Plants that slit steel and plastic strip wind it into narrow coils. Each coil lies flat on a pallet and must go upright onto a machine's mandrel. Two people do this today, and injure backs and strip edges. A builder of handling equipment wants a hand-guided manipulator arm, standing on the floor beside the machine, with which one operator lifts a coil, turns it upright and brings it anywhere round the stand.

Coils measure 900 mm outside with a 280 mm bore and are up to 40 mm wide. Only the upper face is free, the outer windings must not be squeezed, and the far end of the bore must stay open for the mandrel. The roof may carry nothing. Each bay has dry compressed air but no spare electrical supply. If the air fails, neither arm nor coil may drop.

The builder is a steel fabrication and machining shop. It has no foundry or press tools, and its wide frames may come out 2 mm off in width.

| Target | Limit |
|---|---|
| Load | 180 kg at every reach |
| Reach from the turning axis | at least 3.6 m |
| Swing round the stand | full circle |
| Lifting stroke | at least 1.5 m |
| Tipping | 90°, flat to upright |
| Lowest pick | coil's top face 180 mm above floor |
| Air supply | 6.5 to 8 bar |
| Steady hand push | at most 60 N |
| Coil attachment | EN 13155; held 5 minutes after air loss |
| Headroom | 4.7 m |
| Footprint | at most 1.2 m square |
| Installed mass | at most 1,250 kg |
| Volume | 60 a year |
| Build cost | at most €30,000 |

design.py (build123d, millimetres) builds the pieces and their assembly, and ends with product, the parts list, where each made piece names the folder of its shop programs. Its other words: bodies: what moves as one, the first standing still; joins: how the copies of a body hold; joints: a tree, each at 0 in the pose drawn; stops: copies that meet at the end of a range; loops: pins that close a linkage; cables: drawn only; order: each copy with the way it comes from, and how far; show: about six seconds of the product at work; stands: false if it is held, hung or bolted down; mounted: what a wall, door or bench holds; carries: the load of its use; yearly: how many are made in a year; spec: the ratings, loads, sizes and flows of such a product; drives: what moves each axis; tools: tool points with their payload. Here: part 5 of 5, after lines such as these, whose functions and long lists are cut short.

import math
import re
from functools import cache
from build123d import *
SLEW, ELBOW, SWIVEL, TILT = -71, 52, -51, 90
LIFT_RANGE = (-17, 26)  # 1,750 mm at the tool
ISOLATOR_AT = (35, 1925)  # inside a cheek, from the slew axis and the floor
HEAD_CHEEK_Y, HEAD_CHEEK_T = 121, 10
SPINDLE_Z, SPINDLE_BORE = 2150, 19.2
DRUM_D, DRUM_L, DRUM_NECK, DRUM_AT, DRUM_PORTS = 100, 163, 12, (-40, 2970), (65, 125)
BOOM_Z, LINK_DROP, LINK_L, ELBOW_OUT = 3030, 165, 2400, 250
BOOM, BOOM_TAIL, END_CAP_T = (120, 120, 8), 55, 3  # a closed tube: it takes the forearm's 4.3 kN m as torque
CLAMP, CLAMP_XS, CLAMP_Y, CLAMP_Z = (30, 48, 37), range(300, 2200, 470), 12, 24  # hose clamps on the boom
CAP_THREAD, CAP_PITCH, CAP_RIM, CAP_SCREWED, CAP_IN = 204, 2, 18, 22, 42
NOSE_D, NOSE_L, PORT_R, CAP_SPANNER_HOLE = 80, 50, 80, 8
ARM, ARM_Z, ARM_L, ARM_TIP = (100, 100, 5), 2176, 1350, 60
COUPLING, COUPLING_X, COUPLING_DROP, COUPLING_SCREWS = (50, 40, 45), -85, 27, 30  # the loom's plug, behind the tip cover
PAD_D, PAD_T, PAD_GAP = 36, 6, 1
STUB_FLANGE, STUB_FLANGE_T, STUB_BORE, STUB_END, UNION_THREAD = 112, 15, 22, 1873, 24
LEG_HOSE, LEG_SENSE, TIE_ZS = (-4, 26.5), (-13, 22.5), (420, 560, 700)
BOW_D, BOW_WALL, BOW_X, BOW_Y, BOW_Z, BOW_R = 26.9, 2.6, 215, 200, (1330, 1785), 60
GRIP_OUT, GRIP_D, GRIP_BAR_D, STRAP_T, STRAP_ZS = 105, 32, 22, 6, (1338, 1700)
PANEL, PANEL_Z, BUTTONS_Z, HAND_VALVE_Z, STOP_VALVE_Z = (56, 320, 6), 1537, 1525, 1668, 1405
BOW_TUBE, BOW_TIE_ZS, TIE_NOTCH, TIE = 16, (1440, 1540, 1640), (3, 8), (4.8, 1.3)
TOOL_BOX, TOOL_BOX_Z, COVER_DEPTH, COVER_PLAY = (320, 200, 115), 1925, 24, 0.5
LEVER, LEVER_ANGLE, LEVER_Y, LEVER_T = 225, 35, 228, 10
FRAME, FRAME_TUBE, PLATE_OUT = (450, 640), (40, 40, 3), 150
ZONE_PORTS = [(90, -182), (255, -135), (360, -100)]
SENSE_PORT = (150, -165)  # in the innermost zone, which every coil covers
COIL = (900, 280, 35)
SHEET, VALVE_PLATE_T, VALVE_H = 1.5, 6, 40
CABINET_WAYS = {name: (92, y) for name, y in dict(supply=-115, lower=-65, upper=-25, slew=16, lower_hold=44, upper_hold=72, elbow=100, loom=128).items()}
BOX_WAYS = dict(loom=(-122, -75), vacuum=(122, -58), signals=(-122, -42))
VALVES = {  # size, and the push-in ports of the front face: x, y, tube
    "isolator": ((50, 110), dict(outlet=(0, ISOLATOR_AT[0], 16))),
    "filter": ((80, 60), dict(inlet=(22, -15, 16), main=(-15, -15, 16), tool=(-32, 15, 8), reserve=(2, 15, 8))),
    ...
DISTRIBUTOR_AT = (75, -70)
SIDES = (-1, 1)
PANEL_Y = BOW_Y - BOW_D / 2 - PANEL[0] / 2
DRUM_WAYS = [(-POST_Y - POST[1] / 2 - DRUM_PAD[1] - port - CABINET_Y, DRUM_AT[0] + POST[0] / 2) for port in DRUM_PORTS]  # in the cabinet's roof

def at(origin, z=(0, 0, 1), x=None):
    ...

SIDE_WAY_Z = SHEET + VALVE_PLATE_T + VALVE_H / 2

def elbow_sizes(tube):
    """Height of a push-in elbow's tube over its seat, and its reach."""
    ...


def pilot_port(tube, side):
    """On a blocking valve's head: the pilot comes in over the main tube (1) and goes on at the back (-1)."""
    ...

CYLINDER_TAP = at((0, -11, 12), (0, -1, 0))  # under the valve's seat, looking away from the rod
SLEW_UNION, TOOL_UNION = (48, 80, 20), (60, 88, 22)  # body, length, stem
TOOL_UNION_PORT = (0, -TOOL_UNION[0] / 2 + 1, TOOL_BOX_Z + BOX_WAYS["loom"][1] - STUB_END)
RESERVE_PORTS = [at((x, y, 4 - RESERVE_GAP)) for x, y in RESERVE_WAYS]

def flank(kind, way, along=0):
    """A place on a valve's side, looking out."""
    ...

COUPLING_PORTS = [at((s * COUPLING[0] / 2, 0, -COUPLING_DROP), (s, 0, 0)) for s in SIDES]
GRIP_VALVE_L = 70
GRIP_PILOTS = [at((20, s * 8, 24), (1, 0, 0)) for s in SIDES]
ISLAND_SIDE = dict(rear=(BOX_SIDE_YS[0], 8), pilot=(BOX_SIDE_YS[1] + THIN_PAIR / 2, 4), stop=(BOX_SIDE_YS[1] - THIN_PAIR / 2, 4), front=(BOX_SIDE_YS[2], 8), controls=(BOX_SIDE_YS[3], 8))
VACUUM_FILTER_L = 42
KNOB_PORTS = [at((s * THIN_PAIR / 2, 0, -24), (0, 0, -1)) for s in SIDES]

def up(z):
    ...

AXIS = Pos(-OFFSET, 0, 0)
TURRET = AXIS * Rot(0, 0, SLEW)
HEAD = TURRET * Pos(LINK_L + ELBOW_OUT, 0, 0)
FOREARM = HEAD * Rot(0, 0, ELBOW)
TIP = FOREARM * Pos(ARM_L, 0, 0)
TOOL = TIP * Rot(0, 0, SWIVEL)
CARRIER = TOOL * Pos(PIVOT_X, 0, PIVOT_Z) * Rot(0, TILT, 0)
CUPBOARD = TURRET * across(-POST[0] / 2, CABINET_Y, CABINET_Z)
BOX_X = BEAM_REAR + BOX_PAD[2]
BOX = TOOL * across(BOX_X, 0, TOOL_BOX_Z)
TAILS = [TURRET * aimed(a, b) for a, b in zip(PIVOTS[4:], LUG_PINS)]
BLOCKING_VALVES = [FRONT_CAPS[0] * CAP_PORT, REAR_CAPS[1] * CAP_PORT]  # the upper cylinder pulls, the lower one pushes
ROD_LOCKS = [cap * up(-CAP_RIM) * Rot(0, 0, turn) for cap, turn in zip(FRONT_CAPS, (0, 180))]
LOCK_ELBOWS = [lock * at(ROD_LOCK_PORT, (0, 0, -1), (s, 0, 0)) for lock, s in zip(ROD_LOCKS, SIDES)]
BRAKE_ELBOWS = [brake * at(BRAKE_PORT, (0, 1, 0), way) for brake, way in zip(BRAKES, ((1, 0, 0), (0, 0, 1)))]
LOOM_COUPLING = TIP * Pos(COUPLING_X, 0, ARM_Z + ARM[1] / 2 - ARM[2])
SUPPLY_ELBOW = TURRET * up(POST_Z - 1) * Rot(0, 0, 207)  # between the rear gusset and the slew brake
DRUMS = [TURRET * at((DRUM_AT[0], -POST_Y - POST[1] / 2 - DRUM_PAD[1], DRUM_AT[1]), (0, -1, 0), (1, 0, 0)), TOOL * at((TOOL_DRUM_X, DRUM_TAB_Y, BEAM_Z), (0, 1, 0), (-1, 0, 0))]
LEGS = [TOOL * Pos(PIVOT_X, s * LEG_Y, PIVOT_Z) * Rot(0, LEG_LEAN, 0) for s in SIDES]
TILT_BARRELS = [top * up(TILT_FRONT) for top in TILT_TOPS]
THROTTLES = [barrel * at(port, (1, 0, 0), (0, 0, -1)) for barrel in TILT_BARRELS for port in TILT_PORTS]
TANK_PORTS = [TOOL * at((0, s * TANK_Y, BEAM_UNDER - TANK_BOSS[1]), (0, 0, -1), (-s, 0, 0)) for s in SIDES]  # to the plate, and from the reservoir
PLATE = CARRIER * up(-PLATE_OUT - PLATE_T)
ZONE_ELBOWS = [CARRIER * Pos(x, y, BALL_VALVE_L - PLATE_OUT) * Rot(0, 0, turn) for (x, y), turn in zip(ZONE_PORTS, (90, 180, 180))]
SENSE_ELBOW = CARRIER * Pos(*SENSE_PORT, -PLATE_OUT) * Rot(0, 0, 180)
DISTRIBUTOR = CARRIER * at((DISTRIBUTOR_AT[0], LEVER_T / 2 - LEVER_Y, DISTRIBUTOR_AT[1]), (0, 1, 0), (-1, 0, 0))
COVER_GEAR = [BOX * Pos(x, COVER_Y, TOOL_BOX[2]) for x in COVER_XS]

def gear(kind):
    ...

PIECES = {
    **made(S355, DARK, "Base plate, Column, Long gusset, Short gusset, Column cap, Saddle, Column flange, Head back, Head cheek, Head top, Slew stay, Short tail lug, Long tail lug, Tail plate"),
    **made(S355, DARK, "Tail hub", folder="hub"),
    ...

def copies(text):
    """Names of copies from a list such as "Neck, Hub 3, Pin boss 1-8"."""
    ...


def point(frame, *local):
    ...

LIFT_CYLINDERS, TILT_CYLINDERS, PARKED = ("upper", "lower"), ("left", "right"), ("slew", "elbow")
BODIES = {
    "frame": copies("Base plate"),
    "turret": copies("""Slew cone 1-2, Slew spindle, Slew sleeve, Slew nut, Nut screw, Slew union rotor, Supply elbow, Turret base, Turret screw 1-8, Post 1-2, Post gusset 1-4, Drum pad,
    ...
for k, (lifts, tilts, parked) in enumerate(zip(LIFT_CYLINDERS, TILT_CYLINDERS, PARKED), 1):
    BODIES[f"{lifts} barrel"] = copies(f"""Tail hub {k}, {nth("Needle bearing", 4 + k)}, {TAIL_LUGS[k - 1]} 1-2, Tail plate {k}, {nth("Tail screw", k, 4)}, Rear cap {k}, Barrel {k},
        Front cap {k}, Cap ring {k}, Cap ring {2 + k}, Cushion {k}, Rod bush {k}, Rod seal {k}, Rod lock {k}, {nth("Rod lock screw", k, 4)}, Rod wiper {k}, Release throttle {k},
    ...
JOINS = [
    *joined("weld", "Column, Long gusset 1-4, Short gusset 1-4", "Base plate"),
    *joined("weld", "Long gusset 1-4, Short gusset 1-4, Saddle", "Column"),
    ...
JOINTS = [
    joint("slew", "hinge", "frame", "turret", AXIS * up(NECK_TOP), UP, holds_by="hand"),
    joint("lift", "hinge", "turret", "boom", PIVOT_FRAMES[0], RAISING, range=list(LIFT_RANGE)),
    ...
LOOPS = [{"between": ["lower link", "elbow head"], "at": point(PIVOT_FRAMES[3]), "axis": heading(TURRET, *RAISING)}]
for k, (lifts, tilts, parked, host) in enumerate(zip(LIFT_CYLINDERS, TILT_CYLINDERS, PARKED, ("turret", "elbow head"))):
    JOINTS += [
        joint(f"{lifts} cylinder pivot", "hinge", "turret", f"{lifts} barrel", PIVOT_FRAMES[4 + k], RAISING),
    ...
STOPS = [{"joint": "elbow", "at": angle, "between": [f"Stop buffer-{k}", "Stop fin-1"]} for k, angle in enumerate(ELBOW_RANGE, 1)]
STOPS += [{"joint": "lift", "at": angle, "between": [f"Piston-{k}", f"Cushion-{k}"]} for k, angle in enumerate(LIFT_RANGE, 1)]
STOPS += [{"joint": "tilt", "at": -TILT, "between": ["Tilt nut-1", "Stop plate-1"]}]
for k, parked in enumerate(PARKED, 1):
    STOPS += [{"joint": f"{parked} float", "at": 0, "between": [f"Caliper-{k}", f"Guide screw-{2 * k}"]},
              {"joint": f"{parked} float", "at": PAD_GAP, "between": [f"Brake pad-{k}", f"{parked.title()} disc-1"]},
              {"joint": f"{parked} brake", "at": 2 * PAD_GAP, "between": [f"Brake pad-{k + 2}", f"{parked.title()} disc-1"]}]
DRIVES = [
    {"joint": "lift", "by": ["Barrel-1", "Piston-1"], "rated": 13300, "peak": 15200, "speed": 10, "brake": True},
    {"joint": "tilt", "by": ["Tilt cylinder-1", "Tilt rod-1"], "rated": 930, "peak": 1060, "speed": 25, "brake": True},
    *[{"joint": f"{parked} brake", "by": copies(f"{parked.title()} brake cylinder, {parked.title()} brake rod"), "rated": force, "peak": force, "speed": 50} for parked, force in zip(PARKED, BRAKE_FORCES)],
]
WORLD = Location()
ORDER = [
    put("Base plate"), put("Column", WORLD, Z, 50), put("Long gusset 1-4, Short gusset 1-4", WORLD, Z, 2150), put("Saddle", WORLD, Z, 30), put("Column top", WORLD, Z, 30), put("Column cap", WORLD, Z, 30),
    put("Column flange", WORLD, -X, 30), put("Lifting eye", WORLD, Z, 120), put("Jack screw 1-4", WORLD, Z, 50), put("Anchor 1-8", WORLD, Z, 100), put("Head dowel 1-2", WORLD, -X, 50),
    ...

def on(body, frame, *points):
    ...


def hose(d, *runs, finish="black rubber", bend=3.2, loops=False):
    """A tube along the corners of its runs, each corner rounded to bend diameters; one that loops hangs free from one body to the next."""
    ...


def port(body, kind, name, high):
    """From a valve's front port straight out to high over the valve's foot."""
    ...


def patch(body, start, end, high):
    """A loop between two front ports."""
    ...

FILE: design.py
def out_of_cabinet(kind, name, way, high, behind, *round_by):
    return port("turret", kind, name, high) + on("turret", CUPBOARD, *round_by, (*CABINET_WAYS[way], high + SHEET + VALVE_PLATE_T), (*CABINET_WAYS[way], -behind))


def cylinder_sense(k, behind, *runs):
    """From the guard valve through the hold tube's grommet, and beside that tube to the tap on a blocking valve."""
    name, high = LIFT_CYLINDERS[k], 78
    x, y = CABINET_WAYS[f"{name}_hold"]
    way = on("turret", CUPBOARD * Pos(x + 5.2, y), (0, 0, high + SHEET + VALVE_PLATE_T), (0, 0, -behind))
    return hose(4, port("turret", "guard", f"{name}_sense", high), way, *runs, into_socket(f"{name} barrel", BLOCKING_VALVES[k] * CYLINDER_TAP, 28))


def round_pivot(x, y, out):
    """Half a turn round the pivot tube, on the carrier. The upright plate draws it longest, and it slackens as the plate goes flat."""
    return on("carrier", CARRIER, (0, y, out), (x, y, out))


def into_elbow(body, frame, tube, out):
    high, reach = elbow_sizes(tube)
    return on(body, frame, (reach + out, 0, high), (reach - 8, 0, high))


def into_socket(body, frame, out):
    return on(body, frame, (0, 0, out), (0, 0, -4))


def along_boom(side, back):
    """Over the boom's root and through its clamps."""
    y, high = side * CLAMP_Y, BOOM_Z + BOOM[1] / 2 + CLAMP_Z
    return on("turret", TURRET, (-back, 2 * y - 20, high + 60)) + on("boom", TURRET, (CLAMP_XS[0] - 60, y, high), (CLAMP_XS[-1] + 40, y, high))


def drum_port(body, k, which, out):
    return into_socket(body, DRUMS[k] * at((0, -DRUM_D / 2, DRUM_PORTS[which]), (0, -1, 0)), out)


def tool_side_hoses(k):
    s, barrel, body = SIDES[k], TILT_BARRELS[k], f"{TILT_CYLINDERS[k]} tilt barrel"
    (front, rear), hand, buttons, stop = THROTTLES[2 * k:2 * k + 2], gear("hand")[k], gear("buttons")[k], gear("stop")[k]

    def out(name, far):
        return on("tool frame", BOX, *[(s * x, ISLAND_SIDE[name][0], SIDE_WAY_Z) for x in (VALVES["island"][0][0] / 2 - 4, TOOL_BOX[0] / 2 + far)])

    under = STOP_VALVE_Z - VALVES["stop"][0][1] / 2 - 22
    down_bow = [(BOW_X - x, s * y, z) for x, y, z in ((BOW_TUBE + 10, BOW_Y, STRAP_ZS[1]), (BOW_TUBE, BOW_Y, BOW_TIE_ZS[-1] + 20), (BOW_TUBE, BOW_Y, under), (BOW_TUBE, PANEL_Y, under))]
    return [
        hose(8, out("rear", 36), on("tool frame", TOOL, (155, s * 222, 2040)), into_elbow(body, rear, 8, 120)),
        hose(8, out("front", 30), on("tool frame", TOOL, (228, s * 188, 1910)), on(body, barrel, (85, -s * 48, -400)), into_elbow(body, front, 8, 120)),
        hose(4, out("pilot", 25), on("tool frame", TOOL, (200, s * 205, 1990)), into_socket(body, rear * pilot_port(8, 1), 70)),
        hose(4, into_socket(body, rear * pilot_port(8, -1), 0)[1:], into_socket(body, front * pilot_port(8, 1), 0)[1:]),
        hose(8, out("controls", 32), on("tool frame", TOOL, (BOX_X + SIDE_WAY_Z, s * 185, 1800)), into_socket("tool frame", hand * flank("hand", (0, 1)), 45)),
        hose(8, into_socket("tool frame", hand * flank("hand", (0, -1)), 30)[1:], into_socket("tool frame", buttons * flank("buttons", (0, 1)), 30)[1:]),
        hose(4, out("stop", 17), on("tool frame", TOOL, (175, s * 177, 1950), (175, s * 190, 1790), *down_bow), into_socket("tool frame", stop * flank("stop", (0, -1)), 22)),
    ]


def signal(name, side, behind, *runs):
    """One of three thin tubes that leave the back of the tool box side by side."""
    x, y = BOX_WAYS["signals"][0] - 3 * side, BOX_WAYS["signals"][1] + 4 * side
    return hose(4, port("tool frame", "island", name, 58), on("tool frame", BOX, (x, y, 58 + SHEET + VALVE_PLATE_T), (x, y, -behind)), *runs, loops=True)


def cover_hose(name, place, out):
    return hose(4, port("tool frame", "island", name, 58), into_socket("tool frame", place, out))


# The machine runs on air alone and has no electrical part. Every valve that holds a load shuts, and every lock and brake closes, when its air is lost. Rails:
#   supply, 5 to 8 bar, 16 mm: floor hose > lockable isolator > slew union > spindle > filter > check valve > balance regulator. 5 bar lifts 100 kg; 180 kg takes 6.5 bar
#   reserve, 8 mm: filter's second check valve > 5 l tank > guard valve. It feeds only control air and the hold lines, which take 0.5 l: from 6.5 bar it fills them twice to over 5 bar
#   loom: guard valve > coupling in the forearm > tool union > island. Working air (8 mm), control air, pilot and run (4 mm) are drawn as their 14 mm sheath
#   controls: island > toggle for parking (left), lever for more and less lift (right) > buttons for grip, tilt up, tilt down, lowering without supply, and release on both sides.
#       Six 2.5 mm tubes to each handle are drawn as their 8 mm sheath
#   pilot: the lever fills or vents it through the rate knob, between the settings of the two regulators on the tool box (empty tool, heaviest coil) > loom > guard valve
#       > 1 l reservoir on the turret > balance regulator. A leak of 10 Nml/min costs 9 N a minute, and the first regulator always makes it up to empty.
#       Gripping alone never raises it. The lever is shut off without run, and gives more only with -0.75 bar at the plate
#   balance, 0 to 8 bar, 16 x 13 mm: balance regulator > blocking valves with hose-burst valves > both lift cylinders; their other ends breathe through silencers
#   cylinder sense, 4 mm: a tap on the cylinder side of each blocking valve > guard valve > gauge and bleed valve in the cabinet. Before work on the arm, with the isolator shut,
#       that valve empties cylinders, pilot and reserve, and the rod locks hold the arm
#   parked, without run: the cylinders make up the pilot through a check valve in the guard valve, and the regulator makes up the cylinders through the blocking valves,
#       which always let air in. So the two stay equal, at the balance that the arm was parked with
#   run: the island gives it while both stop valves are out, the toggle is off, the supply stands over the pilot, and the plate keeps -0.45 bar whenever the pilot is over empty.
#       After a lost coil, with no vacuum at the plate, the release buttons bleed pilot and cylinders behind the closed locks; run comes back once both are down to empty
#   lowering, without supply or on a failing vacuum: with the coil still on, the button gives run from the reserve for as long as it is held. The cylinders still have their air,
#       so the guard valve gives hold and the arm swings freely; the button vents the pilot slowly, and the regulator lets the arm down at 0.2 m/s, in 9 s from the top
#   stop, 4 mm: island > a latching mushroom valve on each handle. Either one, or a cut tube, drops run, and so stops lift, tilt, slew and elbow; the vacuum stays on
#   hold, 6 mm: guard valve > both parking brakes, and both blocking valves > rod locks, which close at once and open a second after the valves.
#       The guard valve gives it with run once the cylinders stand at empty or more, and within 0.1 bar of the pilot. It vents it without run, or when a cylinder falls under 3 bar
#   tilt, 8 mm: island's hold-to-run 5/3 valve > blocking throttles in all four ports; their 4 mm pilots are live only with run and a tilt button
#   vacuum, -0.85 bar: ejector with its check valve > tool reservoir > beam and legs (8.5 l in all) > grip valve > 12 mm > vacuum filter > distributor > three zone valves.
#       The filter's check valve keeps the plate shut if that hose opens
#   sense, 4 mm: a restricted port of its own in the plate > island > gauge and whistle
#   grip and release, 4 mm: island > grip valve. Release takes both buttons at once, run, and the pilot down to empty.
#       With a coil on, the pilot gets there only while the locks are open, so the coil has been set down
CABLES = [
    hose(16, on("frame", WORLD, (-1400, 770, 8), (-1130, 650, 8), (-780, 300, 925)), into_socket("frame", gear("isolator")[0] * flank("isolator", (-1, 0), ISOLATOR_AT[0]), 70), finish="#2050b4 plastic", bend=18),
    hose(16, port("frame", "isolator", "outlet", HEAD_CHEEK_Y - HEAD_CHEEK_T / 2), on("frame", AXIS, (0, 0, SPINDLE_Z - SLEW_UNION[1] + 4)), finish="#2050b4 plastic"),
    hose(16, out_of_cabinet("filter", "inlet", "supply", 100, 100), on("turret", SUPPLY_ELBOW, (224, 0, 40)), into_elbow("turret", SUPPLY_ELBOW, 16, 10)),
    patch("turret", ("filter", "main"), ("booster", "inlet"), 100),
    patch("turret", ("filter", "tool"), ("guard", "tool"), 74),
    patch("turret", ("guard", "bleed"), ("bleed", "inlet"), 58),
    *[hose(8, port("turret", kind, "reserve", 74), into_socket("turret", CUPBOARD * place, 74 + SHEET + VALVE_PLATE_T - place.position.Z)) for kind, place in zip(("filter", "guard"), RESERVE_PORTS)],
    hose(8, port("turret", "booster", "pilot", 125), on("turret", CUPBOARD, (DRUM_WAYS[1][0], 90, 132), (DRUM_WAYS[1][0], 155, 132)), drum_port("turret", 0, 1, 68)),
    hose(8, port("turret", "guard", "pilot", 118), on("turret", CUPBOARD, (DRUM_WAYS[0][0], 160, 126)), drum_port("turret", 0, 0, 68)),
    hose(6, out_of_cabinet("guard", "slew", "slew", 66, 160), into_elbow("slew caliper", BRAKE_ELBOWS[0], 6, 60)),
    hose(16, out_of_cabinet("booster", "lower", "lower", 100, 85), on("turret", TURRET, (-185, -30, 2590)), on("lower barrel", TAILS[1], (-80, 30, 80)), into_elbow("lower barrel", BLOCKING_VALVES[1], 16, 85)),
    hose(16, out_of_cabinet("booster", "upper", "upper", 100, 115), on("turret", TURRET, (-215, 80, 3270)), on("upper barrel", TAILS[0], (-85, -85, 130)), into_elbow("upper barrel", BLOCKING_VALVES[0], 16, 60)),
    hose(6, out_of_cabinet("guard", "lower_hold", "lower_hold", 66, 60), on("turret", TURRET, (-170, 0, 2615)), on("lower barrel", TAILS[1], (-80, 5, 80)), into_socket("lower barrel", BLOCKING_VALVES[1] * pilot_port(16, 1), 34)),
    hose(6, out_of_cabinet("guard", "upper_hold", "upper_hold", 66, 140), on("turret", TURRET, (-240, 98, 3275)), on("upper barrel", TAILS[0], (-80, -100, 130)), into_socket("upper barrel", BLOCKING_VALVES[0] * pilot_port(16, 1), 90)),
    cylinder_sense(0, 130, on("turret", TURRET, (-232, 104, 3262)), on("upper barrel", TAILS[0], (-104, -70, 130), (-119, 0, 700))),
    cylinder_sense(1, 50, on("turret", TURRET, (-160, -10, 2603)), on("lower barrel", TAILS[1], (-92, -8, 80), (-119, 0, 200))),
    hose(6, into_socket("upper barrel", BLOCKING_VALVES[0] * pilot_port(16, -1), 38)[::-1], into_elbow("upper barrel", LOCK_ELBOWS[0], 6, 20)),
    hose(6, into_socket("lower barrel", BLOCKING_VALVES[1] * pilot_port(16, -1), 61)[::-1], on("lower barrel", ROD_LOCKS[1], (PORT_R, -75, -24)), into_elbow("lower barrel", LOCK_ELBOWS[1], 6, 20)),
    hose(6, out_of_cabinet("guard", "elbow", "elbow", 66, 88), on("turret", TURRET, (-188, -253, 2950)), along_boom(-1, 188), on("elbow head", HEAD, (-220, -40, 3145), (-75, -100, 3100), (-60, -100, 2900)),
         into_elbow("elbow caliper", BRAKE_ELBOWS[1], 6, 70)),
    hose(14, out_of_cabinet("guard", "loom", "loom", 94, 60), on("turret", TURRET, (-160, -253, 2920)), along_boom(1, 160), on("elbow head", HEAD, (-210, 0, 3150), (-90, 0, 3150), (0, 0, 3105)),
         on("forearm", FOREARM, (0, 0, ARM_Z - 15)), into_socket("forearm", LOOM_COUPLING * COUPLING_PORTS[0], 100)),
    hose(14, into_socket("forearm", LOOM_COUPLING * COUPLING_PORTS[1], -COUPLING_X - COUPLING[0] / 2)[::-1], on("forearm", TIP, (0, 0, STUB_END + 8))),
    hose(14, port("tool frame", "island", "loom", 88), on("tool frame", BOX * up(88 + SHEET + VALVE_PLATE_T), (BOX_WAYS["loom"][0], 40), BOX_WAYS["loom"]),
         on("tool frame", BOX, (*BOX_WAYS["loom"], -BOX_X)), on("tool frame", TOOL * up(STUB_END), (0, TOOL_UNION_PORT[1] + 4, TOOL_UNION_PORT[2]))),
    patch("tool frame", ("island", "ejector"), ("ejector", "inlet"), 80),
    cover_hose("gauge", COVER_GEAR[0] * at((0, 0, -16), (0, 0, -1)), 33),
    *[cover_hose(f"{way}{k}", COVER_GEAR[k] * place, 25) for k in (1, 2, 3) for way, place in zip(("to", "from"), KNOB_PORTS)],
    *tool_side_hoses(0), *tool_side_hoses(1),
    signal("grip", 0, 28, into_socket("tool frame", TANK_PORTS[0] * GRIP_PILOTS[1], 30)),
    signal("release", -1, 38, into_socket("tool frame", TANK_PORTS[0] * GRIP_PILOTS[0], 20)),
    signal("sense", 1, 18, on("tool frame", TOOL, (65, -215, 1870)), on("tool frame", LEGS[0], (*LEG_SENSE, TIE_ZS[-1] + 130), (*LEG_SENSE, TIE_ZS[0] - 40)),
           round_pivot(105, SENSE_PORT[1], 70), on("carrier", CARRIER, (105, SENSE_PORT[1], elbow_sizes(4)[0] - PLATE_OUT)), into_elbow("carrier", SENSE_ELBOW, 4, 0)[1:]),
    hose(8, into_socket("tool frame", gear("ejector")[0] * flank("ejector", (1, 0)), BOX_WAYS["vacuum"][0] - VALVES["ejector"][0][0] / 2)[::-1], on("tool frame", BOX, (*BOX_WAYS["vacuum"], -50)),
         on("tool frame", TOOL, (-40, BOX_WAYS["vacuum"][0], 1845)), drum_port("tool frame", 1, 0, 45)),
    hose(8, drum_port("tool frame", 1, 1, 40)[::-1], into_elbow("tool frame", TANK_PORTS[1], 8, 15)),
    hose(12, into_socket("tool frame", TANK_PORTS[0] * up(GRIP_VALVE_L), 28)[::-1], on("tool frame", LEGS[0], (*LEG_HOSE, TIE_ZS[-1] + 30), (*LEG_HOSE, TIE_ZS[0] - 40)),
         round_pivot(DISTRIBUTOR_AT[0], (LEVER_T + VALVE_H) / 2 - LEVER_Y, 80), into_socket("carrier", DISTRIBUTOR * flank("distributor", (0, 1)) * up(VACUUM_FILTER_L), 0)[1:], loops=True),
    hose(8, port("carrier", "distributor", "zone1", 95), into_elbow("carrier", ZONE_ELBOWS[0], 8, 32)),
    *[hose(8, port("carrier", "distributor", f"zone{k + 1}", LEVER_Y - LEVER_T / 2 + ZONE_PORTS[k][1]), into_elbow("carrier", ZONE_ELBOWS[k], 8, 70)) for k in (1, 2)],
]

PAYLOAD = 180
product = {
    "name": "Pneumatic coil manipulator",
    "yearly": 60,
    "pieces": PIECES,
    "bodies": BODIES,
    "joins": JOINS,
    "joints": JOINTS,
    "loops": LOOPS,
    "stops": STOPS,
    "drives": DRIVES,
    "tools": [{"on": "Suction plate-1", "at": point(PLATE, 0, 0, -COIL[2] / 2), "payload_kg": PAYLOAD}],
    "cables": CABLES,
    "order": ORDER,
    "show": [
        {"move": {"tilt": -TILT, "lift": -16, "slew": 25, "elbow": -45, "swivel": 50}, "seconds": 3.6},
        {"move": {"tilt": 0, "lift": 18, "slew": -20, "elbow": 30, "swivel": -30}, "seconds": 3.6},
        {"move": {f"{parked} {part}": way for parked in PARKED for part, way in (("float", PAD_GAP), ("brake", 2 * PAD_GAP))}, "seconds": 0.3},
    ],
    "carries": [{"on": ["Suction plate-1"], "newtons": round(9.81 * PAYLOAD)}],
    "stands": False,
    "mounted": copies("Base plate, Anchor 1-8"),
    "spec": {
        "grams": 950000,
        "loads": [{"in": f"Barrel-{k}", "bar": 8} for k in (1, 2)],
        "work": [{"drive": "lift", "by": "fluid", "out": "link pivot", "travel": LIFT_RANGE[1] - LIFT_RANGE[0], "newtons": round(9.81 * PAYLOAD * LINK_L, -3), "rated": 1000 * DRIVES[0]["rated"]}],
        "flows": [{"of": "air", "bar": 7, "in": point(p, 8, 0, elbow_sizes(16)[0]), "out": point(p, 0, 0, -CAP_RIM - CAP_IN - 5), "bore": 11} for p in BLOCKING_VALVES],
    },
}
